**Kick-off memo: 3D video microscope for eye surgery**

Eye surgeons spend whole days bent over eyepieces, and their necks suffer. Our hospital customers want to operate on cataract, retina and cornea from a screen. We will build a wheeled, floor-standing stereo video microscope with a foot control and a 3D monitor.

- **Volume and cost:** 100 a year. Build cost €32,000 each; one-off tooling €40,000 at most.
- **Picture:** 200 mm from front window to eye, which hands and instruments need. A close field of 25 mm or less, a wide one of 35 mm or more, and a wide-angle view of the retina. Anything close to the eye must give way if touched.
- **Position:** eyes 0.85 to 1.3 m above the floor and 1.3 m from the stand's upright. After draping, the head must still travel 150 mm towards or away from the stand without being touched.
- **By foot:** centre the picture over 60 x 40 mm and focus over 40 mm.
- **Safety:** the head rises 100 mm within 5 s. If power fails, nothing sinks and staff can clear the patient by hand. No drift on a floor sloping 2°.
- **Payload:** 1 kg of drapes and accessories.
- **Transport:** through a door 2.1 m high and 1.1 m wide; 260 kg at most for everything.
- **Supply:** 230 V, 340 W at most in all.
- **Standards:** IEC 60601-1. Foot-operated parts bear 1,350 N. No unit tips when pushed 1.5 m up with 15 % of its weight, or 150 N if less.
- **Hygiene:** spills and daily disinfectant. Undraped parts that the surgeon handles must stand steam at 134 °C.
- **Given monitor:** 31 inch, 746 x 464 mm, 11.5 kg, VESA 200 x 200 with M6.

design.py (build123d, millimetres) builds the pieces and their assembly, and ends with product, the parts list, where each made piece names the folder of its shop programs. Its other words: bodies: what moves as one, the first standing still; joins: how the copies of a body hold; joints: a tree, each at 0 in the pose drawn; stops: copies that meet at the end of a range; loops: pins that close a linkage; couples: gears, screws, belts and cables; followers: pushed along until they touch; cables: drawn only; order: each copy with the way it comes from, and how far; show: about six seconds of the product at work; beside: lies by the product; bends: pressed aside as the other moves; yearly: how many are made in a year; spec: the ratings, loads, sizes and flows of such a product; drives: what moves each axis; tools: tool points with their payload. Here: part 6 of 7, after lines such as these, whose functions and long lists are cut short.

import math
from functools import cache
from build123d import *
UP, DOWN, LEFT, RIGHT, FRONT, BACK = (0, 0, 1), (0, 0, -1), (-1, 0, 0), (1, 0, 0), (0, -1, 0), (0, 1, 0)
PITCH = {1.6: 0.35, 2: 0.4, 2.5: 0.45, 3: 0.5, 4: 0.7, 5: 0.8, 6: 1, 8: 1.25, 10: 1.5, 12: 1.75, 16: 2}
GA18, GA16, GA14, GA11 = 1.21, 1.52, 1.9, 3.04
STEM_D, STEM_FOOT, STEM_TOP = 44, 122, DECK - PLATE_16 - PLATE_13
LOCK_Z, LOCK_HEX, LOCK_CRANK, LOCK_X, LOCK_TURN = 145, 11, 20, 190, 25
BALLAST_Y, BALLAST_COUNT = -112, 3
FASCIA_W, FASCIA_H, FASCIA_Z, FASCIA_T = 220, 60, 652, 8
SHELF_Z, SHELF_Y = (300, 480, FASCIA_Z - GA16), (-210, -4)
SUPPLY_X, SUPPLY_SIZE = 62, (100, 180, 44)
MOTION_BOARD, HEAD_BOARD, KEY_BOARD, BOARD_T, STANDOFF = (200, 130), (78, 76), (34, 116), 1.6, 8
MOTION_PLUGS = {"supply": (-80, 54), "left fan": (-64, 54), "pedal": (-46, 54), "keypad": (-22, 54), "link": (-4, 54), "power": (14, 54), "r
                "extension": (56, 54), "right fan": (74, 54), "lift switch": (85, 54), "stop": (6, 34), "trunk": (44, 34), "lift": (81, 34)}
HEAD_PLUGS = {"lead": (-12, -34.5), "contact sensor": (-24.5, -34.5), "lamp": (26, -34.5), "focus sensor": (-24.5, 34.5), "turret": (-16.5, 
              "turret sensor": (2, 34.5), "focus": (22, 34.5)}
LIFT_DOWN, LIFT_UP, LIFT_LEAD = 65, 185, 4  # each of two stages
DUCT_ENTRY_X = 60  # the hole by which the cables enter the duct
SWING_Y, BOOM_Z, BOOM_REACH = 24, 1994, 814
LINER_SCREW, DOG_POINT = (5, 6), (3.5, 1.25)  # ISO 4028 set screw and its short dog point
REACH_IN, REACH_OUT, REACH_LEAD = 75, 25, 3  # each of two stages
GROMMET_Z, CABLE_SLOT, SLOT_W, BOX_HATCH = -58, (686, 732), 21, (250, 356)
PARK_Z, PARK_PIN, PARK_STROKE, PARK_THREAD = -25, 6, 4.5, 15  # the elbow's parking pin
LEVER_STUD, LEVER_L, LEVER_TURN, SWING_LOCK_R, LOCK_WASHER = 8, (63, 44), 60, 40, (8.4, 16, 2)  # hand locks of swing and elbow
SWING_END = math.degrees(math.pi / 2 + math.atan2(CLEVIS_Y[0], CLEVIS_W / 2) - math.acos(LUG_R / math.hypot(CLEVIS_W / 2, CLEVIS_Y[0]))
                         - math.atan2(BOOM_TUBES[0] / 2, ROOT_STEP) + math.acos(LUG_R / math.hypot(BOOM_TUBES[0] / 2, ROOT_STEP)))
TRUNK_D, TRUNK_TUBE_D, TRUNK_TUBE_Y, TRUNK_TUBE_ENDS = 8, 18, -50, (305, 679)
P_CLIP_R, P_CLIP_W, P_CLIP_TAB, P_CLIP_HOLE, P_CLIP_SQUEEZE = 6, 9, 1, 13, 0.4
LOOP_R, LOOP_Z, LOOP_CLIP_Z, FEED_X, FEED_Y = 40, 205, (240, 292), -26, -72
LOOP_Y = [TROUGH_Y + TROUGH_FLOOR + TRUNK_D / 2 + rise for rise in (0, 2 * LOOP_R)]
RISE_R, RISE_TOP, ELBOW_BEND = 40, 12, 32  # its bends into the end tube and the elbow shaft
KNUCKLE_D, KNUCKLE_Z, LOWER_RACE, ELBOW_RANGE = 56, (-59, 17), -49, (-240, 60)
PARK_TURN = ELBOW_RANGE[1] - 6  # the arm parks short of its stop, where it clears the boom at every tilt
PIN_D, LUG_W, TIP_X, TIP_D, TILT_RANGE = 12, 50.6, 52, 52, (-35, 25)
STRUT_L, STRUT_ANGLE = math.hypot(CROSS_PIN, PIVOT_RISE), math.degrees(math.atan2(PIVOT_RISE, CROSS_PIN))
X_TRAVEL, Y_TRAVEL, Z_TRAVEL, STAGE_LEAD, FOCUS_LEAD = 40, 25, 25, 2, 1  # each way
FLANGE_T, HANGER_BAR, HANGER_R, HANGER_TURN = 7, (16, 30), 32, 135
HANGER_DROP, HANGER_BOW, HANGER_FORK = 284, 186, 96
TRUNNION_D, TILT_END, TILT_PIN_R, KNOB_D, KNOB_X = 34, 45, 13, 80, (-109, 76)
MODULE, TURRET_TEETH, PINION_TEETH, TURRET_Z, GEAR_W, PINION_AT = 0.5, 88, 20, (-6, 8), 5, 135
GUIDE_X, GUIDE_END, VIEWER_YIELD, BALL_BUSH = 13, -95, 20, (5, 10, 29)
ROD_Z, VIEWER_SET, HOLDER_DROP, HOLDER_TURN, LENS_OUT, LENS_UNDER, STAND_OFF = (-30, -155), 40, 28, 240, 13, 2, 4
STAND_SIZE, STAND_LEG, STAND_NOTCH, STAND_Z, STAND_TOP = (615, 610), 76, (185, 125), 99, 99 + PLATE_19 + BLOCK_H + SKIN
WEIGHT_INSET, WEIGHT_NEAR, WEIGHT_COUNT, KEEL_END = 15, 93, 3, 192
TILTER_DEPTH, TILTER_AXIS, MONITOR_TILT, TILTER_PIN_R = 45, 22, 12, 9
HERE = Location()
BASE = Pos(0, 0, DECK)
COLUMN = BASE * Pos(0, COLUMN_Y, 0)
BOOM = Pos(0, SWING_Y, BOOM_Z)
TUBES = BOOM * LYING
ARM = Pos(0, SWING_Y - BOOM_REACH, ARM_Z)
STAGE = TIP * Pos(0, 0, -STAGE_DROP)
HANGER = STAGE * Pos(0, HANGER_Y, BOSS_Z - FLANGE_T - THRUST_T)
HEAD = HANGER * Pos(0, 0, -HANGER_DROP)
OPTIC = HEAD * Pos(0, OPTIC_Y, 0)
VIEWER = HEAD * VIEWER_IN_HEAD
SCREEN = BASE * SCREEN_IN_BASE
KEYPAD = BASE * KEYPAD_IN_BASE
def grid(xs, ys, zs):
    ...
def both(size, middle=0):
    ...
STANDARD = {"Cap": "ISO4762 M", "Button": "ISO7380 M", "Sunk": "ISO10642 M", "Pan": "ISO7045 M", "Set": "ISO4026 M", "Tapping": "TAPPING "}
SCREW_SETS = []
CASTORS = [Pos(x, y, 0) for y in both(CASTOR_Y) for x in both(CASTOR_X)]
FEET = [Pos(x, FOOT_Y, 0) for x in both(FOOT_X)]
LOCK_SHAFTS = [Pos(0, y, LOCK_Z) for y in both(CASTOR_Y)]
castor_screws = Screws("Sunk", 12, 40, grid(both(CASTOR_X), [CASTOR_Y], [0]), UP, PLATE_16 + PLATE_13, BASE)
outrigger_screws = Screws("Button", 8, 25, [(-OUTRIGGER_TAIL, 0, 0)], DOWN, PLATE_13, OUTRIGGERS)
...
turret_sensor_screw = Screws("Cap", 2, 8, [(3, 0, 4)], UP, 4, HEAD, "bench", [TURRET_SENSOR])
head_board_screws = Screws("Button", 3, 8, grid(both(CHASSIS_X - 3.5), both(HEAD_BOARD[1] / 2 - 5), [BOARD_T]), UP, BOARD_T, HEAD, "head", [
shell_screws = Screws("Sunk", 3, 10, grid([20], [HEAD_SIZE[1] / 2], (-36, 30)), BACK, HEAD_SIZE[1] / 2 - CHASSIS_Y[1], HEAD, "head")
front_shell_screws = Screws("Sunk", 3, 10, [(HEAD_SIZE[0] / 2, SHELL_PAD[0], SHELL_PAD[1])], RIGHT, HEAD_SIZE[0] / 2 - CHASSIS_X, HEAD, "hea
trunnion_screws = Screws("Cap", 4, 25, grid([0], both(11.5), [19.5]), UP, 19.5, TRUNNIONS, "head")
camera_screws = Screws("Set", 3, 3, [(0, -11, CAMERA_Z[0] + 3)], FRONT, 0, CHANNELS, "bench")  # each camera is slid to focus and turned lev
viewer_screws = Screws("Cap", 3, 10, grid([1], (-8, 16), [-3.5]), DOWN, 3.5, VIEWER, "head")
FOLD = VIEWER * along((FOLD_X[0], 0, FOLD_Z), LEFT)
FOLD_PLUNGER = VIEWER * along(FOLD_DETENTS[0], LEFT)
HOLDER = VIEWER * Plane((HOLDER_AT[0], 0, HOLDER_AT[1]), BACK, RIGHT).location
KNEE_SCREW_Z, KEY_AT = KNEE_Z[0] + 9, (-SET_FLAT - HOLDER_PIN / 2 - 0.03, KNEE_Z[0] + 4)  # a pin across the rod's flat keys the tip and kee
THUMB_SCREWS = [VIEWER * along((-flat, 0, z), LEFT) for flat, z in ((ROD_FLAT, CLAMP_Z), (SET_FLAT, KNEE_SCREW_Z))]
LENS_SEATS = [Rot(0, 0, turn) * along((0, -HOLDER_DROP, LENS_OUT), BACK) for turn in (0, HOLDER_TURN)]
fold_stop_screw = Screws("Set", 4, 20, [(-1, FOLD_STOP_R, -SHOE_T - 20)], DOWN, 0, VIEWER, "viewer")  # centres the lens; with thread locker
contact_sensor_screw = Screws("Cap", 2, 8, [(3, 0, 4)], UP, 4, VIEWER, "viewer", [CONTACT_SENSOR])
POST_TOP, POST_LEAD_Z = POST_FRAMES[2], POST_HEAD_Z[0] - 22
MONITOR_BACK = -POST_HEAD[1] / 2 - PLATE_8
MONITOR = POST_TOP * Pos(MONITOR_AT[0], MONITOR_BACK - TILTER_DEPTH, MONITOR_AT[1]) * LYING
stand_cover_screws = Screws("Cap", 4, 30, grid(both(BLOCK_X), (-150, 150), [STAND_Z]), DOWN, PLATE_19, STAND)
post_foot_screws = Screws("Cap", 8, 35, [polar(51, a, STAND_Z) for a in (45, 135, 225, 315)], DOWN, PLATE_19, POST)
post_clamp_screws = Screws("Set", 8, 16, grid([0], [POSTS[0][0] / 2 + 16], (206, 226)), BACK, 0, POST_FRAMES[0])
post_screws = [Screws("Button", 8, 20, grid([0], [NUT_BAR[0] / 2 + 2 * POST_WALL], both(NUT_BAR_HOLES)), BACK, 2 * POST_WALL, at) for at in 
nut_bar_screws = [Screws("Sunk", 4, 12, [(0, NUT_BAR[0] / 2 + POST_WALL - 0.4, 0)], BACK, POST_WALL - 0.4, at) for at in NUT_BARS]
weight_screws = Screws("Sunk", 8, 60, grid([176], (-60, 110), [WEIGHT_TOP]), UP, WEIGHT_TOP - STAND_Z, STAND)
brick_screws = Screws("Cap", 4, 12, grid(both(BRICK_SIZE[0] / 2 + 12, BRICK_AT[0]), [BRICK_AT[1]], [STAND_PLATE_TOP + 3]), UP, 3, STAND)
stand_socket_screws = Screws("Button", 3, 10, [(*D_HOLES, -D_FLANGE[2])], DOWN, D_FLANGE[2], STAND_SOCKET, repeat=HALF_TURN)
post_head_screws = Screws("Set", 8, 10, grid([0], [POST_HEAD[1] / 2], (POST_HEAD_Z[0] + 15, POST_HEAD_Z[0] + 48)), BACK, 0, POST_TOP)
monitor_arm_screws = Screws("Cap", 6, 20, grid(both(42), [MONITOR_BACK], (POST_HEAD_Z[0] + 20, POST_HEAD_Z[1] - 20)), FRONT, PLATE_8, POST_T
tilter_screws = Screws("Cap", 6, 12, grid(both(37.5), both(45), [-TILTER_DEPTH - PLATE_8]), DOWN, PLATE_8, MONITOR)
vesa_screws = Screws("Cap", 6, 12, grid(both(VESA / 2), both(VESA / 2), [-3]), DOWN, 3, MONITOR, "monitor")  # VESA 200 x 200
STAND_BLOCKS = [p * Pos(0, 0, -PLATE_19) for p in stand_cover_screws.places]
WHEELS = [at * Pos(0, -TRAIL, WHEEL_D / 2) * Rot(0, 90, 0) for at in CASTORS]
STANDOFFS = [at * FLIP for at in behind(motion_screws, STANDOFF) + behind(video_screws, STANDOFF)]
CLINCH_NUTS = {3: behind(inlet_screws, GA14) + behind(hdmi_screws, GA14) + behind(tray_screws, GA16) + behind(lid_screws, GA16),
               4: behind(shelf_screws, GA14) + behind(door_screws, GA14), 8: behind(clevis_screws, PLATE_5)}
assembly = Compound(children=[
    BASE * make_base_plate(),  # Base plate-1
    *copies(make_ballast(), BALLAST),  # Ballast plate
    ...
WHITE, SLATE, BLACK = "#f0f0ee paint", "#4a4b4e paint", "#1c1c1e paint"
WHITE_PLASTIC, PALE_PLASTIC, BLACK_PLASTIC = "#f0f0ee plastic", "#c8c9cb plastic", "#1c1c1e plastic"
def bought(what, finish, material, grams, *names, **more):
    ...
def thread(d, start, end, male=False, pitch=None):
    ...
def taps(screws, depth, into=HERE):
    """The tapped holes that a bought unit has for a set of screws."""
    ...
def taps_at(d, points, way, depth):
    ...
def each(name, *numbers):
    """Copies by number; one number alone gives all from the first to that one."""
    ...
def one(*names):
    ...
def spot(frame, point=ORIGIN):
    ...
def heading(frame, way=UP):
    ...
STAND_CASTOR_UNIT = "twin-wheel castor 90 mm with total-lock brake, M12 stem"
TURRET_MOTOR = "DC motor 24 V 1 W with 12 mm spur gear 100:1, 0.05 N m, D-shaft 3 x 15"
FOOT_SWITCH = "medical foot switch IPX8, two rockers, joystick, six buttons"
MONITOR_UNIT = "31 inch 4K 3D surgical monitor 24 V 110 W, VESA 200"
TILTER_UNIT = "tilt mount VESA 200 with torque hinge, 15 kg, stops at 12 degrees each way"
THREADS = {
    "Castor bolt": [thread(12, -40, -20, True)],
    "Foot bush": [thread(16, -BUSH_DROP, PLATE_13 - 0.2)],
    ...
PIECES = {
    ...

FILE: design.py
    **bought("shoulder screw 4x14, M3", "stainless steel", "stainless steel", 2, "Turret spindle", threads=[thread(3, -14, -18, True)]),
    **bought("shoulder screw 5x10, M4", "stainless steel", "stainless steel", 3, "Fold screw", threads=[thread(4, -10, -15, True)]),
    **bought("shoulder screw 6x35, M5", "stainless steel", "stainless steel", 10, "Viewer guide", threads=[thread(5, -35, -41, True)]),
    **bought("shoulder screw 4x2, M3", "stainless steel", "stainless steel", 1, "Holder screw", threads=[thread(3, -2, -6, True)]),
    **bought("spring ball plunger M4, light, 2.5 N", "stainless steel", "stainless steel", 1, "Turret plunger", threads=[thread(4, 2, 11, True)]),
    **bought("spring ball plunger M4, light, 2.5 N", "stainless steel", "stainless steel", 0.2, "Plunger pin"),
    **bought("spacer 4.1 x 5.5 x 6", "stainless steel", "stainless steel", 0.5, "Turret spacer"),
    **bought(TURRET_MOTOR, "steel", "steel", 9, "Turret gearmotor", threads=taps_at(1.6, grid(both(4.5), [0], [0]), DOWN, 3)),
    **bought(TURRET_MOTOR, "steel", "steel", 1, "Turret gearmotor shaft"),
    **bought("hardened linear shaft 5 h6 x 125 with two set screw flats", "stainless steel", "stainless steel", 18, "Viewer rod"),
    **bought("aspheric fundus lens 128 D, autoclavable", "#55585c plastic", "glass", 3, "Wide viewer lens"),
    **bought("aspheric fundus lens 60 D, autoclavable", "#55585c plastic", "glass", 2, "Narrow viewer lens"),
    **bought(FOOT_SWITCH, "#8b8c8e plastic", "PC-ABS", 1100, "Pedal body"),
    **bought(FOOT_SWITCH, BLACK_PLASTIC, "PA6", 1300, "Pedal sole"),
    **bought(FOOT_SWITCH, "#3a3a3c plastic", "PA6", 450, "Pedal rockers"),
    **bought(FOOT_SWITCH, BLACK_PLASTIC, "PA6", 15, "Pedal button", "Pedal toe button"),
    **bought(FOOT_SWITCH, BLACK_PLASTIC, "PA6", 60, "Pedal joystick"),
    **bought(STAND_CASTOR_UNIT, BLACK_PLASTIC, "PA6", 210, "Stand castor", threads=[thread(12, STAND_Z, STAND_Z + 15, True)]),
    **bought(STAND_CASTOR_UNIT, BLACK_PLASTIC, "PA6", 250, "Stand wheel"),
    **bought(STAND_CASTOR_UNIT, PALE_PLASTIC, "PA6", 12, "Stand hub cap"),
    **bought("snap-in blanking plug for a 14 hole", WHITE_PLASTIC, "PA6", 0.6, "Stand cap"),
    **bought(MONITOR_UNIT, WHITE_PLASTIC, "PC-ABS", 9300, "Monitor", threads=taps(vesa_screws, 12)),
    **bought(MONITOR_UNIT, "#23262b plastic", "glass", 2200, "Monitor screen"),
    **bought(TILTER_UNIT, WHITE, "steel", 600, "Tilter base", threads=taps(tilter_screws, 5)),
    **bought(TILTER_UNIT, WHITE, "steel", 720, "Tilter plate"),
    **bought("medical power supply 100-240 V to 24 V 150 W, class II, sealed, with fused C8 inlet", BLACK_PLASTIC, "PC", 620, "Monitor supply"),

    **{s.name: {"bought": f"{STANDARD[s.kind]}{s.d}x{s.length}"} for s in SCREW_SETS if s.kind in STANDARD},
    **bought("socket set screw with dog point, ISO 4028 M5x6, A2", "stainless steel", "stainless steel", 0.6, "Dog screw M5x6", threads=[thread(LINER_SCREW[0], 0, DOG_POINT[1] - LINER_SCREW[1], True)]),
}
for piece, planned in THREADS.items():
    PIECES[piece]["threads"] = planned

PINS_OF_SHAFT = {1: each("Lock shaft pin", 2), 2: one("Lock shaft pin-3")}
BODIES = {
    "frame": [],
    "front lock": one("Lock shaft", "Lock sleeve", "Lock crank", "Link screw", "Castor cam-1", "Castor cam-2") + PINS_OF_SHAFT[1],
    "rear lock": one("Lock shaft-2", "Lock sleeve-2", "Lock crank-2", "Link screw-2", "Castor cam-3", "Castor cam-4", "Lock pedal", "Lock tread") + PINS_OF_SHAFT[2],
    "lock link": one("Lock link"),
    "keypad": one("Keypad back", "Keypad front", "Key mat", "Keypad board", "Cord grommet"),
    **{f"castor {k}": [f"Castor fork-{k}"] for k in (1, 2, 3, 4)},
    **{f"wheel {k}": [f"Twin wheel-{k}", *each("Hub cap", 2 * k - 1, 2 * k)] for k in (1, 2, 3, 4)},
    **{f"foot {k}": [f"Levelling foot-{k}", f"Star knob-{k}"] for k in (1, 2)},
    "lift rotor": one("Lift gearmotor output", "Lift screw", "Lift bearing inner"),
    "column middle": one("Middle column", "Middle collar", "Middle plate", "Middle guide", "Lift nut", "Gib pad-3", "Gib pad-4"),
    "lift sleeve": one("Lift sleeve"),
    "column top": one("Inner column", "Column cap", "Inner plate", "Inner guide", "Backing plate", "Lift sleeve nut", "Swing clevis", "Parking plate")
                  + each("Clinch nut M8", 6) + each("Swing stub", 2) + each("Swing shim", 2) + each("Taper bearing cone", 2),
    "boom": one("Boom root", "Boom tube", "Large liner", "Drive plate", "Bearing cover", "Extension bearing outer", "Extension limit switch", "Extension switch nut", "Extension gearmotor",
                "Cable box", "Cable box side", "Grommet", "Loop guide", "Trunk clip-1", "Root shim") + each("Drag pad", 2) + each("Thrust disc", 2) + each("Drag spring", 2) + each("Drag plug", 2)
            + each("Taper bearing cup", 2) + one("Swing lock washer"),
    "extension rotor": one("Extension gearmotor shaft", "Extension screw", "Extension bearing inner", "Pin clip-6"),
    "boom middle": one("Boom middle tube", "Small liner", "Large piston", "Extension nut"),
    "extension sleeve": one("Extension sleeve"),
    "boom end": one("Boom end tube", "Small piston", "Extension sleeve nut", "Elbow block", "Elbow cap", "Elbow shaft", "Ring nut", "Elbow shim", "Slot grommet",
                    "Trunk tube", "Tube bracket", "Tube shoe", "Trunk clip-2") + each("Taper bearing cone", 3, 4),
    "knuckle": one("Knuckle", "Drag pad-3", "Thrust disc-3", "Drag spring-3", "Lock plug", "Parking plunger") + each("Taper bearing cup", 3, 4) + each("Flanged bush", 4),
    "swing lock": one("Swing lock lever", "Swing lock washer-2"),
    "elbow lock": one("Elbow lock lever"),
    "elbow pin": one("Parking pin"),
    "upper link": one("Upper link", "Front cheek", "Rear cheek", "Front pin spacer", "Middle pin spacer", "Rear pin spacer") + each("Link pin", 1, 3, 5) + each("Pin clip", 1, 3, 5)
                  + each("Link shim", 1, 2, 5, 6, 9, 11, 13),
    "lower link": one("Lower link", "Cable shield") + each("Shield spacer", 2) + each("Link pin", 2, 4) + each("Pin clip", 2, 4) + each("Link shim", 3, 4, 7, 8, 10, 12),
    "actuator": one("Tilt actuator"),
    "actuator rod": one("Tilt actuator rod"),
    "gas spring": one("Gas spring"),
    "gas spring rod": one("Gas spring rod"),
    "tip": one("Tip block", "Stage frame", "Stage hood", "Hood floor", "Stage bellows", "Centring button", "Stage junction", "Trunk plug", "Actuator plug", "Head lead socket", "Socket nut", "Stepper", "Home sensor")
           + each("Y rail", 2) + each("Flanged bush", 5, 6, 7, 8),
    "y rotor": one("Y lead screw"),
    "y stage": one("Y plate", "Stage nut", "Stepper-2", "Home sensor-2") + each("Y rail block", 2) + each("Long rail", 2),
    "x rotor": one("X lead screw"),
    "x stage": one("X carriage", "Stage nut-2", "Hanger shaft", "Hanger cap", "Hanger lock pin", "Hanger nut", "Hanger spring", "Angle sensor") + each("Long rail block", 2),
    "hanger": one("Hanger", "Angle ring") + each("Cable clip", 2) + each("Stop pin", 2) + each("Flanged bush", 9, 10, 11, 12),
    "head": one("Head chassis", "Head sole", "Head front shell", "Head rear shell", "Window ring", "Window", "Beam splitter", "Light trap", "Lamp heat sink", "Lamp", "Collimator", "Motor shelf", "Stepper-3", "Short rail", "Home sensor-3", "Head board",
                "Head lead socket-2", "Left trunnion", "Right trunnion", "Keyed washer", "Tilt spring", "Sole grommet", "Viewer bracket", "Fold washer", "Fold plunger")
            + each("Knob hub", 2) + each("Hub pin", 2) + each("Hub nut", 2) + each("Knob ring", 2) + each("Knob", 2),
    "z rotor": one("Z lead screw"),
    "bench": one("Optical bench", "Bench grommet", "Lens deck", "Objective", "Focus nut", "Short rail block", "Turret stop pin", "Turret spindle", "Turret spacer", "Turret plunger", "Turret gearmotor", "Home sensor-4")
             + each("Turret bearing inner", 2) + each("Lens barrel", 2) + each("Imaging lens", 2) + each("Camera", 2),
    "turret": one("Turret") + each("Narrow field lens", 2) + each("Wide field lens", 2) + each("Turret bearing outer", 2),
    "detent": one("Plunger pin"),
    "pinion": one("Turret pinion", "Turret gearmotor shaft"),
    "viewer": one("Viewer block", "Viewer guide", "Ball bush", "Contact sensor", "Fold screw", "Fold spring"),
    "fold detent": one("Fold plunger pin"),
    "viewer slide": one("Crosshead", "Thumb screw", "Viewer rod"),
    "viewer tip": one("Viewer tip", "Thumb screw-2", "Tip key pin", "Holder screw", "Holder stop pin", "Wave washer"),
    "lens holder": one("Lens holder", "Wide viewer lens", "Narrow viewer lens"),
    "monitor": one("Tilter plate", "Monitor", "Monitor screen"),
}
for screws in SCREW_SETS:
    BODIES[screws.body] += screws.copies


def joined(how, host, *names):
    return [[name, *one(host), how] for name in one(*names)]


# Each sheet's clinch nuts: thread, first and last copy
CLINCHED = {"Rear door": (3, 1, 4), "Controller tray": (3, 5, 12), "Shelf-1": (4, 1, 4), "Shelf-2": (4, 5, 8), "Shelf-3": (4, 9, 12),
            "Left frame": (4, 13, 15), "Right frame": (4, 16, 18), "Backing plate": (8, 1, 6)}

JOINS = [
    *[pair for sheet, (d, first, last) in CLINCHED.items() for pair in joined("press", sheet, *each(f"Clinch nut M{d}", *range(first, last + 1)))],
    *joined("press", "Shelf-2", *each("Board standoff", 8)),
    *joined("press", "Controller tray", *each("Board standoff", 9, 10, 11, 12)),
    *[[f"Star knob-{k}", f"Levelling foot-{k}", "glue"] for k in (1, 2)],  # thread locker, as on the adjusting screws
    *[pair for host, screws in zip(("Outer column", "Middle column", "Boom tube", "Boom middle tube", "Ring nut", "Viewer block"), (*gib_screws, *liner_screws, jam_screw, fold_stop_screw))
      for pair in joined("glue", host, *screws.copies)],
    *joined("press", "Left frame", "Earth stud-1"),
    *joined("press", "Rear door", "Earth stud-2"),
    *[[f"Foot bush-{k}", f"Outrigger-{k}", "press"] for k in (1, 2)],
    *[pair for k, pins in PINS_OF_SHAFT.items() for pair in joined("press", f"Lock shaft-{k}", *pins)],
    *joined("glue", "Side cover-1", *each("Cover block", 4)),
    *joined("glue", "Side cover-2", *each("Cover block", 5, 6, 7, 8)),
    *joined("glue", "Front panel", *each("Cover block", 9, 10, 11, 12), *each("Panel foot", 2)),
    *joined("snap", "Left frame", *each("Panel catch", 2)),
    *joined("snap", "Right frame", *each("Panel catch", 3, 4)),
    *[[f"Panel stud-{k}", f"Panel catch-{k}", "snap"] for k in (1, 2, 3, 4)],
    *joined("glue", "Top cover", *each("Cover block", 13, 14, 15, 16), "Column seal"),
    *joined("glue", "Stand cover", *each("Cover block", 17, 18, 19, 20)),
    *joined("snap", "Stand cover", *each("Stand cap", 4)),
    *joined("glue", "Fascia", *each("Fascia key", 5)),
    *joined("glue", "Screen shell", "Touchscreen"),
    *joined("glue", "Column box back", "Pedal receiver"),
    *joined("press", "Lift bearing block", "Lift bearing outer"),
    *joined("press", "Lift screw", "Lift bearing inner"),
    *joined("press", "Extension screw", "Extension bearing inner"),
    *joined("press", "Boom root", *each("Taper bearing cup", 2)),
    *joined("weld", "Lock pedal", "Lock tread"),
    *joined("weld", "Cable box", "Cable box side"),
    *joined("clamp", "Trunk tube", "Tube bracket", "Tube shoe"),
    *joined("snap", "Boom end tube", "Slot grommet"),
    *joined("snap", "Outer column", "Column grommet"),
    *joined("snap", "Keypad back", "Cord grommet"),
    *joined("snap", "Upper post", "Post grommet"),
    *joined("press", "Knuckle", *each("Taper bearing cup", 3, 4), *each("Flanged bush", 4)),
    *joined("glue", "Knuckle", "Lock plug"),  # thread locker
    *[[pad, backing, "glue"] for pad, backing in zip(each("Drag pad", 3), each("Thrust disc", 3))],
    *joined("press", "Tip block", *each("Flanged bush", 5, 6, 7, 8)),
    *joined("press", "Hanger", *each("Stop pin", 2), *each("Flanged bush", 9, 10, 11, 12)),
    *joined("press", "Hanger cap", "Hanger lock pin"),
    *joined("glue", "Hanger shaft", "Hanger nut", "Angle sensor"),
    *joined("glue", "Hanger", "Angle ring"),
    *joined("glue", "Stage hood", "Centring button"),
    *joined("glue", "Hood floor", "Stage bellows"),
    *joined("snap", "Head sole", "Sole grommet"),
    *joined("glue", "Window ring", "Window"),
    *joined("glue", "Window", "Beam splitter"),
    *joined("glue", "Lamp heat sink", "Lamp"),
    *joined("glue", "Head sole", "Collimator", "Light trap"),
    *joined("glue", "Lens deck", "Objective"),
    *joined("glue", "Turret", *each("Narrow field lens", 2), *each("Wide field lens", 2)),
    *joined("press", "Turret", *each("Turret bearing outer", 2)),
    *joined("snap", "Optical bench", "Bench grommet"),
    *joined("press", "Optical bench", "Turret stop pin"),
    *joined("glue", "Optical bench", *each("Lens barrel", 2)),
    *[[f"Imaging lens-{k}", f"Lens barrel-{k}", "glue"] for k in (1, 2)],
    *[[f"Hub pin-{k}", f"Knob hub-{k}", "press"] for k in (1, 2)],
    *[[f"Knob-{k}", f"Knob ring-{k}", "press"] for k in (1, 2)],
    *joined("glue", "Optical bench", "Turret plunger"),  # thread locker
    *joined("glue", "Viewer bracket", "Fold plunger"),  # thread locker
    *joined("glue", "Viewer block", "Ball bush"),
    *joined("press", "Viewer tip", "Holder stop pin", "Tip key pin"),
    *joined("glue", "Lens holder", "Wide viewer lens", "Narrow viewer lens"),
]


def joint(name, kind, on, moves, frame, way=UP, span=None, **more):
    return {"name": name, "type": kind, "on": on, "moves": moves, "at": spot(frame), "axis": heading(frame, way), **({"range": list(span)} if span else {}), **more}


JOINTS = [
    joint("lift", "slide", "frame", "column middle", COLUMN * Pos(0, 0, MID_FOOT), UP, (-LIFT_DOWN, LIFT_UP)),
    joint("lift rotor", "hinge", "frame", "lift rotor", COLUMN * Pos(0, 0, BLOCK_TOP)),
    joint("lift sleeve", "hinge", "column middle", "lift sleeve", COLUMN * Pos(0, 0, NUT_TOP)),
    joint("lift second stage", "slide", "column middle", "column top", COLUMN * Pos(0, 0, INNER_FOOT), UP, (-LIFT_DOWN, LIFT_UP)),
    joint("swing", "hinge", "column top", "boom", BOOM, UP, both(SWING_END), holds_by=one("Drag pad", "Swing stub"), after={"swing lock": LEVER_TURN}),
    joint("extension", "slide", "boom", "boom middle", TUBES * Pos(0, 0, PISTONS[0]), UP, (-REACH_IN, REACH_OUT)),
    joint("extension rotor", "hinge", "boom", "extension rotor", TUBES * Pos(0, 0, DRIVE_END)),
    joint("extension sleeve", "hinge", "boom middle", "extension sleeve", TUBES * Pos(0, 0, REACH_NUT + 10)),
    joint("extension second stage", "slide", "boom middle", "boom end", TUBES * Pos(0, 0, PISTONS[1]), UP, (-REACH_IN, REACH_OUT)),
    joint("elbow", "hinge", "boom end", "knuckle", ARM, UP, ELBOW_RANGE, holds_by=one("Drag pad-3", "Elbow shaft"), after={"elbow lock": LEVER_TURN}),
    joint("swing lock", "screw", "boom", "swing lock", SWING_LEVER, UP, (0, LEVER_OUT[0]), pitch=PITCH[LEVER_STUD], comes_out=True, holds_by=one("Swing lock lever", "Boom root")),
    joint("elbow lock", "screw", "knuckle", "elbow lock", ELBOW_LEVER, UP, (0, LEVER_OUT[1]), pitch=PITCH[LEVER_STUD], comes_out=True, holds_by=one("Elbow lock lever", "Lock plug")),
    joint("elbow pin", "slide", "knuckle", "elbow pin", PARKING_PIN, UP, (-PARK_STROKE, 0), holds_by=one("Parking pin", "Parking plunger"), after={"elbow": PARK_TURN}),
    joint("tilt", "hinge", "knuckle", "upper link", PIVOTS[0], FRONT, TILT_RANGE),
    joint("lower link", "hinge", "knuckle", "lower link", PIVOTS[1], FRONT),
    joint("tip", "hinge", "upper link", "tip", PIVOTS[2], FRONT),
    joint("actuator eye", "hinge", "knuckle", "actuator", ACTUATOR, FRONT),
    joint("actuator stroke", "slide", "actuator", "actuator rod", ACTUATOR * Pos(200, 0, 0), RIGHT),
    joint("gas spring eye", "hinge", "knuckle", "gas spring", GAS_SPRING, FRONT),
    joint("gas spring stroke", "slide", "gas spring", "gas spring rod", GAS_SPRING * Pos(170, 0, 0), RIGHT),
    joint("y", "slide", "tip", "y stage", STAGE * Y_RAILS[0], RIGHT, both(Y_TRAVEL)),
    joint("y rotor", "hinge", "tip", "y rotor", STAGE * Y_MOTOR),
    joint("x", "slide", "y stage", "x stage", STAGE * X_RAILS[0], RIGHT, both(X_TRAVEL)),
    joint("x rotor", "hinge", "y stage", "x rotor", STAGE * X_MOTOR),
    joint("hanger turn", "hinge", "x stage", "hanger", HANGER, UP, both(HANGER_TURN), holds_by=one("Hanger spring", "Flanged bush-10")),
    joint("head tilt", "hinge", "hanger", "head", HEAD * Pos(-HANGER_FORK, 0, 0), RIGHT, both(TILT_END), holds_by=one("Keyed washer", "Flanged bush-12")),
    joint("focus", "slide", "head", "bench", HEAD * Z_RAIL, RIGHT, both(Z_TRAVEL)),
    joint("focus rotor", "hinge", "head", "z rotor", HEAD * Z_MOTOR),
    joint("turret", "hinge", "bench", "turret", OPTIC, UP, (0, TURRET_TURN)),
    joint("turret pinion", "hinge", "bench", "pinion", HEAD * PINION * Pos(0, 0, TURRET_Z[1])),
    joint("detent", "slide", "bench", "detent", PLUNGER, UP, (0, 0.4)),
    joint("viewer fold", "hinge", "head", "viewer", FOLD, UP, (0, 90), holds_by=one("Fold spring", "Viewer bracket")),
    joint("fold detent", "slide", "head", "fold detent", FOLD_PLUNGER, UP, (0, 0.9)),
    joint("viewer yield", "slide", "viewer", "viewer slide", VIEWER * Pos(0, 0, GUIDE_END), UP, (0, VIEWER_YIELD), holds_by="load"),
    joint("viewer height", "slide", "viewer slide", "viewer tip", VIEWER * Pos(0, 0, KNEE_SCREW_Z), UP, (0, VIEWER_SET), holds_by=one("Thumb screw-2", "Viewer rod")),
    joint("lens holder", "hinge", "viewer tip", "lens holder", HOLDER, DOWN, (0, HOLDER_TURN), holds_by=one("Wave washer", "Lens holder")),
    joint("monitor tilt", "hinge", "frame", "monitor", MONITOR * Pos(0, 0, -TILTER_AXIS), RIGHT, both(MONITOR_TILT), holds_by=one("Tilter plate", "Tilter base")),
    joint("keypad", "slide", "frame", "keypad", KEYPAD * Pos(0, 40, 11), BACK, (0, 150), loose=True),
    joint("castor lock", "hinge", "frame", "rear lock", LOCK_SHAFTS[1], RIGHT, (0, LOCK_TURN), holds_by=one("Castor cam-3", "Castor stem-3")),
    joint("front lock", "hinge", "frame", "front lock", LOCK_SHAFTS[0], RIGHT),
    joint("lock link", "hinge", "rear lock", "lock link", LINK_PINS[1], DOWN),
    *[joint(f"castor {k + 1}", "hinge", "frame", f"castor {k + 1}", at * Pos(0, 0, STEM_FOOT)) for k, at in enumerate(CASTORS)],
    *[joint(f"wheel {k + 1}", "hinge", f"castor {k + 1}", f"wheel {k + 1}", at) for k, at in enumerate(WHEELS)],
    *[joint(f"foot {k + 1}", "screw", "frame", f"foot {k + 1}", at * Pos(0, 0, STEM_TOP), UP, [360 * mm / PITCH[16] for mm in FOOT_TRAVEL], pitch=PITCH[16]) for k, at in enumerate(FEET)],
]

LOOPS = [
    {"between": ["lower link", "tip"], "at": spot(PIVOTS[3]), "axis": FRONT},
    {"between": ["actuator rod", "upper link"], "at": spot(ACTUATOR, (STRUT_L, 0, 0)), "axis": FRONT},
    {"between": ["gas spring rod", "upper link"], "at": spot(GAS_SPRING, (STRUT_L, 0, 0)), "axis": FRONT},
    {"between": ["lock link", "front lock"], "at": spot(LINK_PINS[0]), "axis": RIGHT},
]

def spindle(name, title, lead):
    """A telescopic spindle: the screw moves the first stage and turns the sleeve, which moves the second as far again."""
    screw, nut, sleeve, sleeve_nut = one(f"{title} screw", f"{title} nut", f"{title} sleeve", f"{title} sleeve nut")
    return [{"follows": f"{name} rotor", "drive": name, "ratio": -360 / lead, "between": [screw, nut], "unit": True},
            {"follows": f"{name} sleeve", "drive": f"{name} rotor", "ratio": 1, "between": [sleeve, screw], "unit": True},
            {"follows": f"{name} second stage", "drive": f"{name} sleeve", "ratio": -lead / 360, "between": [sleeve_nut, sleeve], "unit": True}]


COUPLES = [
    *spindle("lift", "Lift", LIFT_LEAD),
    *spindle("extension", "Extension", REACH_LEAD),
    {"follows": "y rotor", "drive": "y", "ratio": 360 / STAGE_LEAD, "between": one("Y lead screw", "Stage nut"), "unit": True},
    {"follows": "x rotor", "drive": "x", "ratio": 360 / STAGE_LEAD, "between": one("X lead screw", "Stage nut-2"), "unit": True},
    {"follows": "focus rotor", "drive": "focus", "ratio": 360 / FOCUS_LEAD, "between": one("Z lead screw", "Focus nut"), "unit": True},
    {"follows": "turret pinion", "drive": "turret", "ratio": -TURRET_TEETH / PINION_TEETH, "between": one("Turret pinion", "Turret")},
]


def stops(name, low, high=None):
    span = next(j["range"] for j in JOINTS if j["name"] == name)
    return [{"joint": name, "at": at, "between": one(*pair)} for at, pair in zip(span, (low, high or low))]


STOPS = [
    *stops("lift", ("Lift nut", "Lift screw")),
    *stops("swing", ("Boom root", "Swing clevis")),
    *stops("extension", ("Extension nut", "Extension screw")),
    *stops("elbow", ("Knuckle", "Elbow block")),
    *stops("elbow pin", ("Parking pin", "Parking plunger")),
    *stops("y", ("Stage nut", "Y lead screw")),
    *stops("x", ("Stage nut-2", "X lead screw")),
    *stops("hanger turn", ("Stop pin", "Hanger shaft")),
    *stops("head tilt", ("Stop pin-2", "Left trunnion")),
    *stops("focus", ("Focus nut", "Z lead screw")),
    *stops("turret", ("Turret stop pin", "Turret")),
    *stops("viewer fold", (fold_stop_screw.copies[0], "Viewer bracket"), ("Viewer block", "Viewer bracket")),
    *stops("viewer yield", ("Crosshead", "Viewer guide"), ("Crosshead", "Viewer block")),
    *stops("viewer height", ("Tip key pin", "Viewer rod"), ("Viewer tip", "Crosshead")),
    *stops("lens holder", ("Holder stop pin", "Lens holder")),
    *stops("monitor tilt", ("Tilter plate", "Tilter base")),
    *stops("castor lock", ("Lock pedal", "Base plate"), ("Castor cam-3", "Castor stem-3")),
]

# Lift and extension each drive two stages and are rated at the first: the boom's end gets half the force and twice the speed
DRIVES = [
    {"joint": "lift", "by": one("Lift gearmotor", "Lift gearmotor output"), "rated": 1400, "peak": 2000, "speed": 5},
    {"joint": "extension", "by": one("Extension gearmotor", "Extension gearmotor shaft"), "rated": 1250, "peak": 2000, "speed": 4},
    {"joint": "tilt", "by": one("Tilt actuator", "Tilt actuator rod"), "rated": 65, "peak": 90, "speed": 3},
    {"joint": "y", "by": one("Stepper", "Y lead screw"), "rated": 50, "peak": 70, "speed": 4},
    {"joint": "x", "by": one("Stepper-2", "X lead screw"), "rated": 50, "peak": 70, "speed": 4},
    {"joint": "focus", "by": one("Stepper-3", "Z lead screw"), "rated": 60, "peak": 85, "speed": 4},
    {"joint": "turret", "by": one("Turret gearmotor", "Turret gearmotor shaft"), "rated": 0.15, "peak": 0.4, "speed": 90},
]


def put(names, way=None, travel=0, frame=HERE, **more):
    """A step: the copies come from that way of the frame."""
    names = [n if n[0] == "@" else one(n)[0] for n in ([names] if isinstance(names, str) else names)]
    return [{"put": names, **({"from": heading(frame, way), "travel": travel} if way else {}), **more}]


def along_axes(names, places, travel):
    """Steps for copies that come along their own axes, those from one side together."""
    sides = {}
    for name, place in zip(names, places):
        sides.setdefault(tuple(round(v, 5) for v in heading(place)), []).append(name)
    return [{"put": together, "from": list(way), "travel": travel} for way, together in sides.items()]


def drive(*sets):
    return [step for screws in sets for step in along_axes(screws.copies, screws.places, screws.length + 2)]


def clinched(sheet):
    """A sheet, and its clinch nuts."""
    d, first, last = CLINCHED[sheet]
    return put(sheet) + along_axes(each(f"Clinch nut M{d}", *range(first, last + 1)), CLINCH_NUTS[d][first - 1 : last], 5)


def drag(way, *numbers):
    pads = [built(f"pad {k}", way, 25, HERE, put(f"Drag pad-{k}"), put(f"Thrust disc-{k}", way, 5)) for k in numbers]
    return sum(pads, []) + put([f"Drag spring-{k}" for k in numbers], way, 25)


def reach_in(screws, back, out):
    """Steps for screws inside the cabinet: along their axis, in from the frame, and along y through the open front or back."""
    sides = {}
    for name, place in zip(screws.copies, screws.places):
        inward, along_y = -math.copysign(25, place.position.X), out or math.copysign(100, place.position.Y)
        sides.setdefault((tuple(round(back * v, 5) for v in heading(place)), (inward, 0, 0), (0, along_y, 0)), []).append(name)
    return [{"put": names, "path": list(path)} for path, names in sides.items()]


def group(name, *steps):
    return [{"group": name, "steps": sum(steps, [])}]


def built(name, way, travel, frame, *steps):
    """A group that is built aside, and the step that brings it."""
    return group(name, *steps) + put(f"@{name}", way, travel, frame)


def castor(k):
    return [f"Castor stem-{k}", f"Castor cam-{k}", f"Castor fork-{k}", f"Twin wheel-{k}", *each("Hub cap", 2 * k - 1, 2 * k)]


def lock(k):
    pedal = built("lock pedal", LEFT, 90, HERE, put("Lock pedal"), put("Lock tread", UP, 10)) if k == 2 else []
    return built(f"lock {k}", DOWN, 200, HERE, put(f"Lock shaft-{k}"), put(f"Lock sleeve-{k}", LEFT, 545), put(f"Lock crank-{k}", RIGHT, 155), pedal,
                 drive(crank_screws[k - 1], sleeve_screws[k - 1], *[lock_pedal_screw] * (k - 1)), put(PINS_OF_SHAFT[k], UP, SHAFT_PIN_L),
                 put(castor(2 * k - 1), LEFT, 50), put(castor(2 * k), RIGHT, 50))


def taper(k):
    return [f"Taper bearing cup-{k}", f"Taper bearing cone-{k}"]


def pinned(k):
    """A link pin, with a shim inside each wall of the link, and one under the clip."""
    inside = put(each("Link shim", 2 * k - 1, 2 * k), DOWN if k % 2 else UP, 22) if k < 5 else []
    return inside + put(f"Link pin-{k}", FRONT, 70) + put(f"Link shim-{8 + k}", BACK, 6) + put(f"Pin clip-{k}", LEFT, 16)


def collar(name, travel, *gibs):
    return built(name.lower(), UP, travel, HERE, put(name), put(each("Gib pad", *gibs), BACK, 20))


def earth_stud(k, way):
    return put(f"Earth stud-{k}", way, 20) + put(f"Earth lock washer-{k + 1}", -Vector(way), 20) + put(f"Earth stud nut-{k}", -Vector(way), 20)


def beside_blocks(screws):
    """The screws of the Y rails: the blocks are slid off the inner holes, to one side and then to the other."""
    return [step for half, shift in ((0, 15), (2, -15))
            for step in put([screws.copies[k + half] for k in (0, 1, 4, 5)], DOWN, screws.length + 2, aside={name: [0, shift, 0] for name in each("Y rail block", 2)})]


def blocks(*numbers):
    return each("Cover block", *numbers)


BASE_STEPS = sum([
    put("Base plate"),
    *[built(f"outrigger {k}", DOWN, 40, HERE, put(f"Outrigger-{k}"), put(f"Foot bush-{k}", DOWN, 20), put(f"Levelling foot-{k}", DOWN, 70), put(f"Star knob-{k}", UP, 25)) for k in (1, 2)],
    drive(outrigger_screws), put(each("Castor spacer", 2), DOWN, 20), lock(1), put(each("Castor bolt", 2), UP, 45), lock(2), drive(castor_screws),
    put("Lock link", BACK, 710), put("Link screw-1", path=[(-14, 0, 0), (0, -80, 0)]), put("Link screw-2", path=[(-14, 0, 0), (0, 80, 0)]),
    *[put(name, UP, 30) for name in each("Ballast plate", BALLAST_COUNT)], drive(ballast_screws),
], [])

COLUMN_STEPS = built(
    "column", UP, 80, HERE,
    put(["Lift screw", "Lift nut", "Lift sleeve", "Lift sleeve nut"]),
    built("inner column", UP, 240, HERE, put("Inner column"), put("Inner guide", DOWN, 20), put("Inner plate", DOWN, 20), drive(inner_plate_screws)),
    drive(sleeve_nut_screws),
    built("middle column", DOWN, 1540, HERE, put("Middle column"), put("Middle guide", DOWN, 20), put("Middle plate", DOWN, 20), drive(mid_plate_screws)),
    drive(lift_nut_screws), collar("Middle collar", 320, 3, 4), drive(mid_collar_screws),
    built("backing plate", UP, 220, HERE, clinched("Backing plate")), drive(head_plate_screws), put("Column cap", UP, 20), drive(column_cap_screws),
    built("lift drive", DOWN, 110, HERE, put("Column foot"), put(["Lift gearmotor", "Lift gearmotor output"], UP, 20), put("Lift bearing block", UP, 20), drive(worm_screws),
          put(["Lift bearing inner", "Lift bearing outer"], UP, 20), put("Lift limit switch", UP, 20), put("Lift switch nut", UP, 50)),
    put("Outer column", UP, 1850), drive(foot_screws), put("Column grommet", RIGHT, 12), collar("Outer collar", 460, 1, 2), drive(outer_collar_screws, *gib_screws),
) + drive(column_screws)

CABINET_STEPS = sum([
    built("cabinet frame", FRONT, 520, HERE,
          clinched("Right frame"), put(each("Panel catch", 3, 4), FRONT, 8),
          built("supply shelf", LEFT, 40, HERE, clinched("Shelf-1"), put(["Motor supply", "Video supply"], UP, 20), drive(supply_screws)),
          built("motion shelf", LEFT, 40, HERE, clinched("Shelf-2"), put(each("Board standoff", 8), DOWN, 10), put("Motion board", UP, 10), drive(motion_screws)),
          built("controller shelf", LEFT, 40, HERE, clinched("Controller tray"), put(each("Board standoff", 9, 10, 11, 12), DOWN, 10), put("Video processor", UP, 70), drive(video_screws),
                put("Processor fan", UP, 40), drive(sink_fan_screws),
                built("fascia", FRONT, 40, HERE, put("Fascia"), put(["Power button", *each("Fascia socket", 2), *each("Fascia key", 5)], FRONT, 30)), drive(fascia_screws),
                put("Controller lid", UP, 30), drive(lid_screws), built("top shelf", DOWN, 20, HERE, clinched("Shelf-3")), drive(tray_screws)),
          built("left frame", LEFT, 40, HERE, clinched("Left frame"), put(each("Panel catch", 2), FRONT, 8), earth_stud(1, LEFT)),
          drive(shelf_screws), put("Screen beam", UP, 20), reach_in(beam_screws, 20, -120)),
    reach_in(frame_screws, 80, -500),
    built("right cover", RIGHT, 60, HERE, put("Side cover-1"), put(blocks(4), LEFT, 40)),
    built("left cover", LEFT, 60, HERE, put("Side cover-2"), put(blocks(5, 6, 7, 8), RIGHT, 40)), reach_in(side_screws, 25, None),
    built("top", UP, 1030, HERE, put("Top cover"), put(blocks(13, 14, 15, 16), DOWN, 40), put("Column seal", DOWN, 40),
          put(["Stop button", "Screen gland"], UP, 45), put(["Stop button nut", "Screen gland nut"], DOWN, 40)),
    reach_in(cap_screws, 30, 260),
    built("screen", UP, 20, HERE, put("Screen shell"), put("Touchscreen", UP, 12, SCREEN), put("Screen bracket", DOWN, 10, SCREEN), drive(screen_screws)), drive(bracket_screws),
    built("front", FRONT, 60, HERE, put("Front panel"), put(blocks(9, 10, 11, 12) + each("Panel foot", 2), BACK, 40), put(each("Panel stud", 4), BACK, 12),
          put("Front rail", FRONT, 20), drive(rail_screws), put("Keypad cradle", FRONT, 20), drive(cradle_screws)),
    drive(panel_screws), put(each("Fascia plug", 2), FRONT, 20),
    built("door", BACK, 70, HERE, clinched("Rear door"), earth_stud(2, BACK), put(each("Fan", 2), FRONT, 10), drive(fan_screws), put(each("Fan nut", 4), FRONT, 12),
          put(["Mains inlet", "HDMI panel", "Earth pin"], BACK, 60), drive(inlet_screws, hdmi_screws), put("Earth lock washer", FRONT, 12), put("Earth nut", FRONT, 12)),
    drive(door_screws),
    built("keypad", UP, 150, HERE, put("Keypad back"), put("Cord grommet", DOWN, 8), put("Keypad board", FRONT, 15), drive(key_board_screws),
          built("keypad face", FRONT, 15, HERE, put("Keypad front"), put("Key mat", BACK, 20)), drive(keypad_screws)),
    put("Column box back", FRONT, 20), drive(box_screws), put("Pedal receiver", FRONT, 20), put("Column box cover", FRONT, 35), drive(box_lid_screws),
], [])

BOOM_STEPS = sum([
    put("Swing clevis", FRONT, 30), drive(clevis_screws),
    built("boom", FRONT, 90, HERE,
          put(["Extension screw", "Extension nut", "Extension sleeve", "Extension sleeve nut"]), put("Small piston", FRONT, 70), drive(reach_sleeve_screws),
          put("Boom end tube", FRONT, 60), drive(piston_screws[1]), put("Large piston", BACK, 150), drive(reach_nut_screws, target_screw),
          put("Boom middle tube", FRONT, 570), drive(piston_screws[0]), put("Small liner", FRONT, 215),
          built("extension bearing", BACK, 25, HERE, put("Bearing cover"), put(["Extension bearing inner", "Extension bearing outer"], BACK, 10)), put("Pin clip-6", LEFT, 16),
          built("extension drive", BACK, 40, HERE, put("Drive plate"), put(["Extension gearmotor", "Extension gearmotor shaft"], BACK, 25),
                put("Extension limit switch", FRONT, 20), put("Extension switch nut", FRONT, 15)), drive(reach_motor_screws),
          built("boom root", BACK, 75, HERE, put("Boom root"), put(taper(1), UP, 20), put(taper(2), DOWN, 20), put("Swing shim-1", UP, 5), put("Swing shim-2", DOWN, 5)),
          put(drive_screws.copies[:2], path=[(0, -32, 0), (-30, 0, 0)]), put(drive_screws.copies[2:], path=[(0, -32, 0), (30, 0, 0)]),
          put("Root shim", DOWN, 5), put("Boom tube", FRONT, 740), drive(boom_screws), put("Large liner", FRONT, 410), drive(*liner_screws),
          built("cable box", DOWN, 110, HERE, put("Cable box"), put("Cable box side", LEFT, 40, TUBES), put("Grommet", UP, 45),
                built("loop guide", UP, 105, HERE, put("Loop guide"), put("Trunk clip-1", UP, 15), drive(trough_clip_screw)), drive(trough_screws), put("Trunk tube", FRONT, 95),
                built("tube shoe", BACK, 290, HERE, put("Tube shoe"), put("Trunk clip-2", DOWN, 15), drive(shoe_clip_screw)), drive(tube_shoe_screw)),
          drive(cable_box_screws), put(box_hanger_screws.copies, DOWN, 110), put("Tube bracket", FRONT, 15), drive(tube_bracket_screws), put("Slot grommet", DOWN, 8),
          built("elbow", FRONT, 50, HERE, put("Elbow block"), put("Elbow shaft", UP, 165), drive(elbow_shaft_screws), put("Elbow cap", UP, 10), drive(elbow_cap_screws), put("Elbow shim", DOWN, 5)),
          drive(elbow_block_screws)),
    put("Swing stub-1", UP, 55), put("Swing stub-2", DOWN, 55), drive(stub_screws), drag(RIGHT, 1, 2), put(each("Drag plug", 2), RIGHT, 25),
    put("Swing lock washer-1", DOWN, 10), put("Parking plate", DOWN, 10), drive(park_screws), built("swing lock", DOWN, 30, HERE, put("Swing lock lever"), put("Swing lock washer-2", UP, 30)),
    built("knuckle", DOWN, 100, HERE, put("Knuckle"), put(taper(3), UP, 20), put(taper(4), DOWN, 30), put(each("Flanged bush", 1, 3), FRONT, 10), put(each("Flanged bush", 2, 4), BACK, 10)),
    put("Ring nut", DOWN, 15), drive(jam_screw), drag(BACK, 3), put("Lock plug", BACK, 25), put(["Parking plunger", "Parking pin"], BACK, 20), put("Elbow lock lever", BACK, 30),
], [])

STAGE_STEPS = built(
    "stage", RIGHT, 60, HERE,
    put("Stage frame"), put(["Stepper", "Y lead screw", "Stage nut"], path=[(0, 3, 0), (0, 0, -40)]), drive(y_motor_screws),
    put(each("Y rail", 2) + each("Y rail block", 2), DOWN, 15), beside_blocks(y_rail_screws),
    put(["Home sensor", "Stage junction"], DOWN, 50), drive(y_sensor_screw, junction_screw),
    built("hood", UP, 80, HERE, put("Stage hood"), put("Centring button", FRONT, 10), put("Head lead socket", LEFT, 12), put("Socket nut", RIGHT, 12)), drive(hood_screws),
    built("tip", UP, 15, HERE, put("Tip block"), put(each("Flanged bush", 5, 7), FRONT, 10), put(each("Flanged bush", 6, 8), BACK, 10)), drive(tip_screws),
    built("y stage", DOWN, 60, HERE, put("Y plate"), put(["Stepper-2", "X lead screw", "Stage nut-2"], path=[(3, 0, 0), (0, 0, -40)]), drive(x_motor_screws),
          put("Home sensor-2", DOWN, 30), drive(x_sensor_screw)),
    drive(y_block_screws, y_nut_screws), put(each("Long rail", 2) + each("Long rail block", 2), DOWN, 15), drive(x_rail_screws), put("X carriage", DOWN, 30), drive(x_block_screws, x_nut_screws),
    built("hood floor", DOWN, 15, HERE, put("Hood floor"), put("Stage bellows", DOWN, 10)), drive(floor_screws),
    built("hanger shaft", DOWN, 10, HERE, put("Hanger shaft"), put("Angle sensor", UP, 10)), drive(hanger_shaft_screws),
)

ARM_STEPS = sum([
    put(["Tilt actuator", "Tilt actuator rod"], RIGHT, 30), put(["Gas spring", "Gas spring rod"], RIGHT, 30),
    put("Upper link", UP, 40), pinned(1), put(["Front pin spacer", "Middle pin spacer", "Rear pin spacer"], DOWN, 25), pinned(5),
    built("lower link", DOWN, 40, HERE, put("Lower link"), put(each("Shield spacer", 2), DOWN, 10), put("Cable shield", DOWN, 20), drive(shield_screws)), pinned(2),
    STAGE_STEPS, pinned(3), pinned(4), put(["Trunk plug", "Actuator plug"], LEFT, 12),
    put("Front cheek", FRONT, 15), put(front_cheek_screws.copies, BACK, 75), put("Rear cheek", BACK, 15), drive(rear_cheek_screws),
    built("hanger", DOWN, 40, HERE, put("Hanger"), put(["Flanged bush-9", "Stop pin-1", "Angle ring"], UP, 20), put("Flanged bush-10", DOWN, 10), put(["Flanged bush-11", "Stop pin-2"], RIGHT, 20), put("Flanged bush-12", LEFT, 10),
          *[put(f"Cable clip-{k + 1}", LEFT, 25, at) for k, at in enumerate(CLIPS)], drive(clip_screws)),
    put("Hanger spring", DOWN, 20), put("Hanger cap", DOWN, 15), put("Hanger lock pin", FRONT, 30), put("Hanger nut", DOWN, 8),
], [])

HEAD_STEPS = sum([
    built("head", RIGHT, 55, HERE,
          put("Head chassis"), put(["Short rail", "Short rail block"], FRONT, 80), drive(z_rail_screws), put("Home sensor-3", FRONT, 80), drive(z_sensor_screw),
          built("bench", FRONT, 80, HERE, put("Optical bench"), put("Bench grommet", UP, 12), put("Turret stop pin", UP, 15),
                put(["Turret gearmotor", "Turret gearmotor shaft"], UP, 30), drive(pinion_motor_screws), put(["Turret plunger", "Plunger pin"], UP, 25),
                *[built(f"channel {k}", UP, 15, HERE, put(f"Lens barrel-{k}"), put(f"Imaging lens-{k}", DOWN, 10), put(f"Camera-{k}", UP, 10)) for k in (1, 2)], drive(camera_screws)),
          drive(z_block_screws), put("Home sensor-4", FRONT, 60), drive(turret_sensor_screw), put("Turret pinion", DOWN, 65), drive(pinion_screw),
          built("focus drive", UP, 85, HERE, put(["Stepper-3", "Z lead screw", "Focus nut"]), put("Motor shelf", DOWN, 85), drive(z_motor_screws)), drive(motor_shelf_screws, z_nut_screws),
          group("turret", put("Turret"), put(each("Narrow field lens", 2) + each("Wide field lens", 2), UP, 15),
                put(["Turret bearing inner-1", "Turret bearing outer-1"], DOWN, 10), put("Turret spacer", UP, 15), put(["Turret bearing inner-2", "Turret bearing outer-2"], UP, 10)),
          put("@turret", path=[(0, 0, -1.4), (2.5, -2.5, 0), (0, 0, -70)]), put("Turret spindle", DOWN, 70),
          built("objective", DOWN, 50, HERE, put("Lens deck"), put("Objective", DOWN, 12)), drive(lower_deck_screws),
          put("Head board", FRONT, 10), drive(head_board_screws),
          built("sole", DOWN, 20, HERE, put("Head sole"), put(["Sole grommet", "Light trap"], UP, 20), put("Collimator", BACK, 40),
                built("lamp", BACK, 30, HERE, put("Lamp heat sink"), put("Lamp", FRONT, 10)), drive(lamp_screw),
                built("window", DOWN, 25, HERE, put("Window ring"), put("Window", UP, 10), put("Beam splitter", UP, 10)), drive(ring_screws)),
          drive(sole_screws), put("Head rear shell", BACK, 50), drive(shell_screws), put("Head lead socket-2", LEFT, 12),
          put("Left trunnion", LEFT, 15), put("Right trunnion", RIGHT, 15), drive(trunnion_screws)),
    put("Head front shell", FRONT, 50), drive(front_shell_screws), put("Keyed washer", LEFT, 30), put("Tilt spring", LEFT, 30),
    *[put(f"Knob hub-{k}", way, 25) + put(f"Hub pin-{k}", FRONT, 30) + put(f"Hub nut-{k}", way, 12) + put(f"Knob ring-{k}", way, 10) + put(f"Knob-{k}", way, 25) for k, way in ((1, LEFT), (2, RIGHT))],
    put("Viewer bracket", DOWN, 30), drive(viewer_screws), put("Fold washer", DOWN, 30),
    built("viewer", DOWN, 35, HERE, put("Viewer block"), put("Ball bush", DOWN, 35), drive(fold_stop_screw), put("Contact sensor", RIGHT, 10, VIEWER), drive(contact_sensor_screw),
          put("Crosshead", DOWN, 20), put("Viewer guide", DOWN, 45)),
    put("Fold spring", UP, 10, FOLD), put("Fold screw", UP, 20, FOLD), put(["Fold plunger", "Fold plunger pin"], UP, 15, FOLD),
    built("viewer tip", DOWN, 70, HERE, put("Viewer rod"), put("Viewer tip", DOWN, 25), put("Tip key pin", BACK, 10, VIEWER), put("Thumb screw-2", UP, 10, THUMB_SCREWS[1]),
          put("Holder stop pin", UP, 10, HOLDER),
          built("lens holder", UP, 10, HOLDER, put("Lens holder"), put("Wide viewer lens", UP, 5, HOLDER * LENS_SEATS[0]), put("Narrow viewer lens", UP, 5, HOLDER * LENS_SEATS[1])),
          put("Wave washer", UP, 5, HOLDER), put("Holder screw", UP, 10, HOLDER)),
    put("Thumb screw", UP, 10, THUMB_SCREWS[0]),
], [])

PEDAL_COPIES = one("Pedal body", "Pedal sole", "Pedal rockers", "Pedal joystick") + each("Pedal button", 4) + each("Pedal toe button", 2)

STAND_STEPS = built(
    "monitor stand", RIGHT, 100, HERE,
    put("Stand plate"), put("Stand socket", DOWN, 35), drive(stand_socket_screws), put("Post foot", UP, 20), drive(post_foot_screws),
    *[put(weight, UP, 20) for weight in each("Stand weight", WEIGHT_COUNT)], put("Stand keel", DOWN, 20), drive(weight_screws), put("Monitor supply", UP, 45), drive(brick_screws),
    *[put([f"Stand castor-{k}", f"Stand wheel-{k}", *each("Stand hub cap", 2 * k - 1, 2 * k)], DOWN, 20) for k in (1, 2, 3, 4)],
    built("stand cover", UP, 160, HERE, put("Stand cover"), put(blocks(17, 18, 19, 20), DOWN, 65), put(each("Stand cap", 4), UP, 10)), drive(stand_cover_screws),
    put("Lower post", UP, 120), drive(post_clamp_screws),
    built("middle post", UP, 150, HERE, put("Middle post"), put("Nut bar-1", DOWN, 140), drive(nut_bar_screws[0])), drive(post_screws[0]),
    built("upper post", UP, 150, HERE, put("Upper post"), put("Nut bar-2", DOWN, 140), drive(nut_bar_screws[1]), put("Post grommet", RIGHT, 15)), drive(post_screws[1]),
    put("Post head", UP, 70), drive(post_head_screws), put("Monitor arm", FRONT, 20), drive(monitor_arm_screws),
    put(["Tilter base", "Tilter plate"], FRONT, 20), drive(tilter_screws), put(["Monitor", "Monitor screen"], FRONT, 20), drive(vesa_screws),
)


def way(body, frame, *points):
    """Points of a cable on one body, each (x, y, z, direction) in the frame."""
    return [[body, spot(frame, p[:3]), heading(frame, Vector(p[3]).normalized())] for p in points]


def cable(d, finish, *ways):
    return {"d": d, "finish": f"{finish} rubber", "through": sum(ways, [])}


def lead(d, body, frame, *points, finish="black"):
    return cable(d, finish, way(body, frame, *points))


PLUG_Z, PLUG_BEND = SHELF_Z[1] + STANDOFF - GA14 + BOARD_T + 5, 24
TERMINAL_Z, TERMINAL_Y = SHELF_Z[0] + 26, SHELF_MID + SUPPLY_SIZE[1] / 2 - 14
VIDEO_Z, VIDEO_Y, RISER_Y, DUCT_Y = FASCIA_Z + 13, SHELF_MID + 71, 3, SWING_Y + 2


def to_board(plug):
    x, y = MOTION_PLUGS[plug]
    return (x, SHELF_MID + y + PLUG_BEND, PLUG_Z + PLUG_BEND, FRONT), (x, SHELF_MID + y, PLUG_Z, DOWN)


def down_to_board(plug):
    return (MOTION_PLUGS[plug][0], RISER_Y, PLUG_Z + 2 * PLUG_BEND + 8, DOWN), *to_board(plug)


def to_head_board(plug):
    x, y = HEAD_PLUGS[plug]
    return *(HEAD_PCB * Pos(x, y + math.copysign(2.5, y), BOARD_T + 2.2)).position, DOWN if y > 0 else UP


def up_the_column(plug, x, r, back):
    """From the motion board into the duct, round a loop that rolls as the column lifts, and out through the collar.
    The trunk's standing leg lies against the duct's side wall, and its moving leg hangs plumb under the collar's hole."""
    entry, far, y = DUCT_ENTRY_X - x, x + 2 * r, DUCT_Y + back
    return (way("frame", BASE, (*to_board(plug)[1][:3], UP), (entry, -22, 558, (0, 1, 0.5)), (entry, 8, 564, (0, 1, -0.3)), (entry, y, 530, DOWN), (far, y, 440, DOWN))
            + way("column middle", BASE, (far, y, 230, DOWN), (x + r, y, 230 - r, LEFT), (x, y, 230, UP))
            + way("column top", BASE, (x, DUCT_Y, 1200, UP), (x, DUCT_Y, 1580, UP)))


def through_clip(body, frame):
    return way(body, frame, (0, 0, P_CLIP_W / 2, DOWN), (0, 0, -P_CLIP_W / 2, DOWN))


def along_the_boom():
    """From the root along the box's side and back into the Loop guide, round the loop, which travels with the middle tube,
    out through the Trunk tube, up through the slot, and down into the elbow shaft."""
    back = Vector(-FEED_X, LOOP_Y[0] - FEED_Y, 0)
    turn, slot, rise = LOOP_CLIP_Z[0] + P_CLIP_W / 2, sum(CABLE_SLOT) / 2, (RISE_TOP - TRUNK_TUBE_Y) / 2
    run = math.sqrt(RISE_R**2 - (RISE_R - rise) ** 2)
    return (way("boom", TUBES, (0, FEED_Y, 24, UP), (FEED_X, FEED_Y, 150, UP), (FEED_X, FEED_Y, turn, UP), (FEED_X / 2, FEED_Y + back.Y / 2, turn + back.length / 2, back))
            + through_clip("boom", TUBES * LOOP_CLIPS[0])
            + way("boom middle", TUBES, (0, LOOP_Y[0], LOOP_Z, DOWN), (0, sum(LOOP_Y) / 2, LOOP_Z - LOOP_R, BACK), (0, LOOP_Y[1], LOOP_Z, UP))
            + through_clip("boom end", TUBES * LOOP_CLIPS[1])
            + way("boom end", TUBES, (0, TRUNK_TUBE_Y, SHOE_Z[1] + RISE_R, UP), (0, TRUNK_TUBE_Y, slot - run, UP), (0, RISE_TOP - rise, slot, (0, run, RISE_R - rise)),
                  (0, RISE_TOP, slot + run, UP), (0, RISE_TOP, BOOM_REACH - ELBOW_BEND, UP), (0, RISE_TOP - ELBOW_BEND, BOOM_REACH, FRONT)))


def down_the_post(y):
    """From the monitor's back, over the post's head and in at the grommet below it."""
    return (way("monitor", POST_TOP, (-250 - y, MONITOR_BACK - TILTER_DEPTH, 1550, BACK))
            + way("frame", POST_TOP, (-215, y - 20, 1556, RIGHT), (-70, y - 2, 1566, RIGHT), (42, y - 2, 1570, RIGHT), (61, y - 2, 1551, DOWN), (59, y - 2, 1410, DOWN), (30, y - 2, POST_LEAD_Z, (-1, 0, -0.45))))
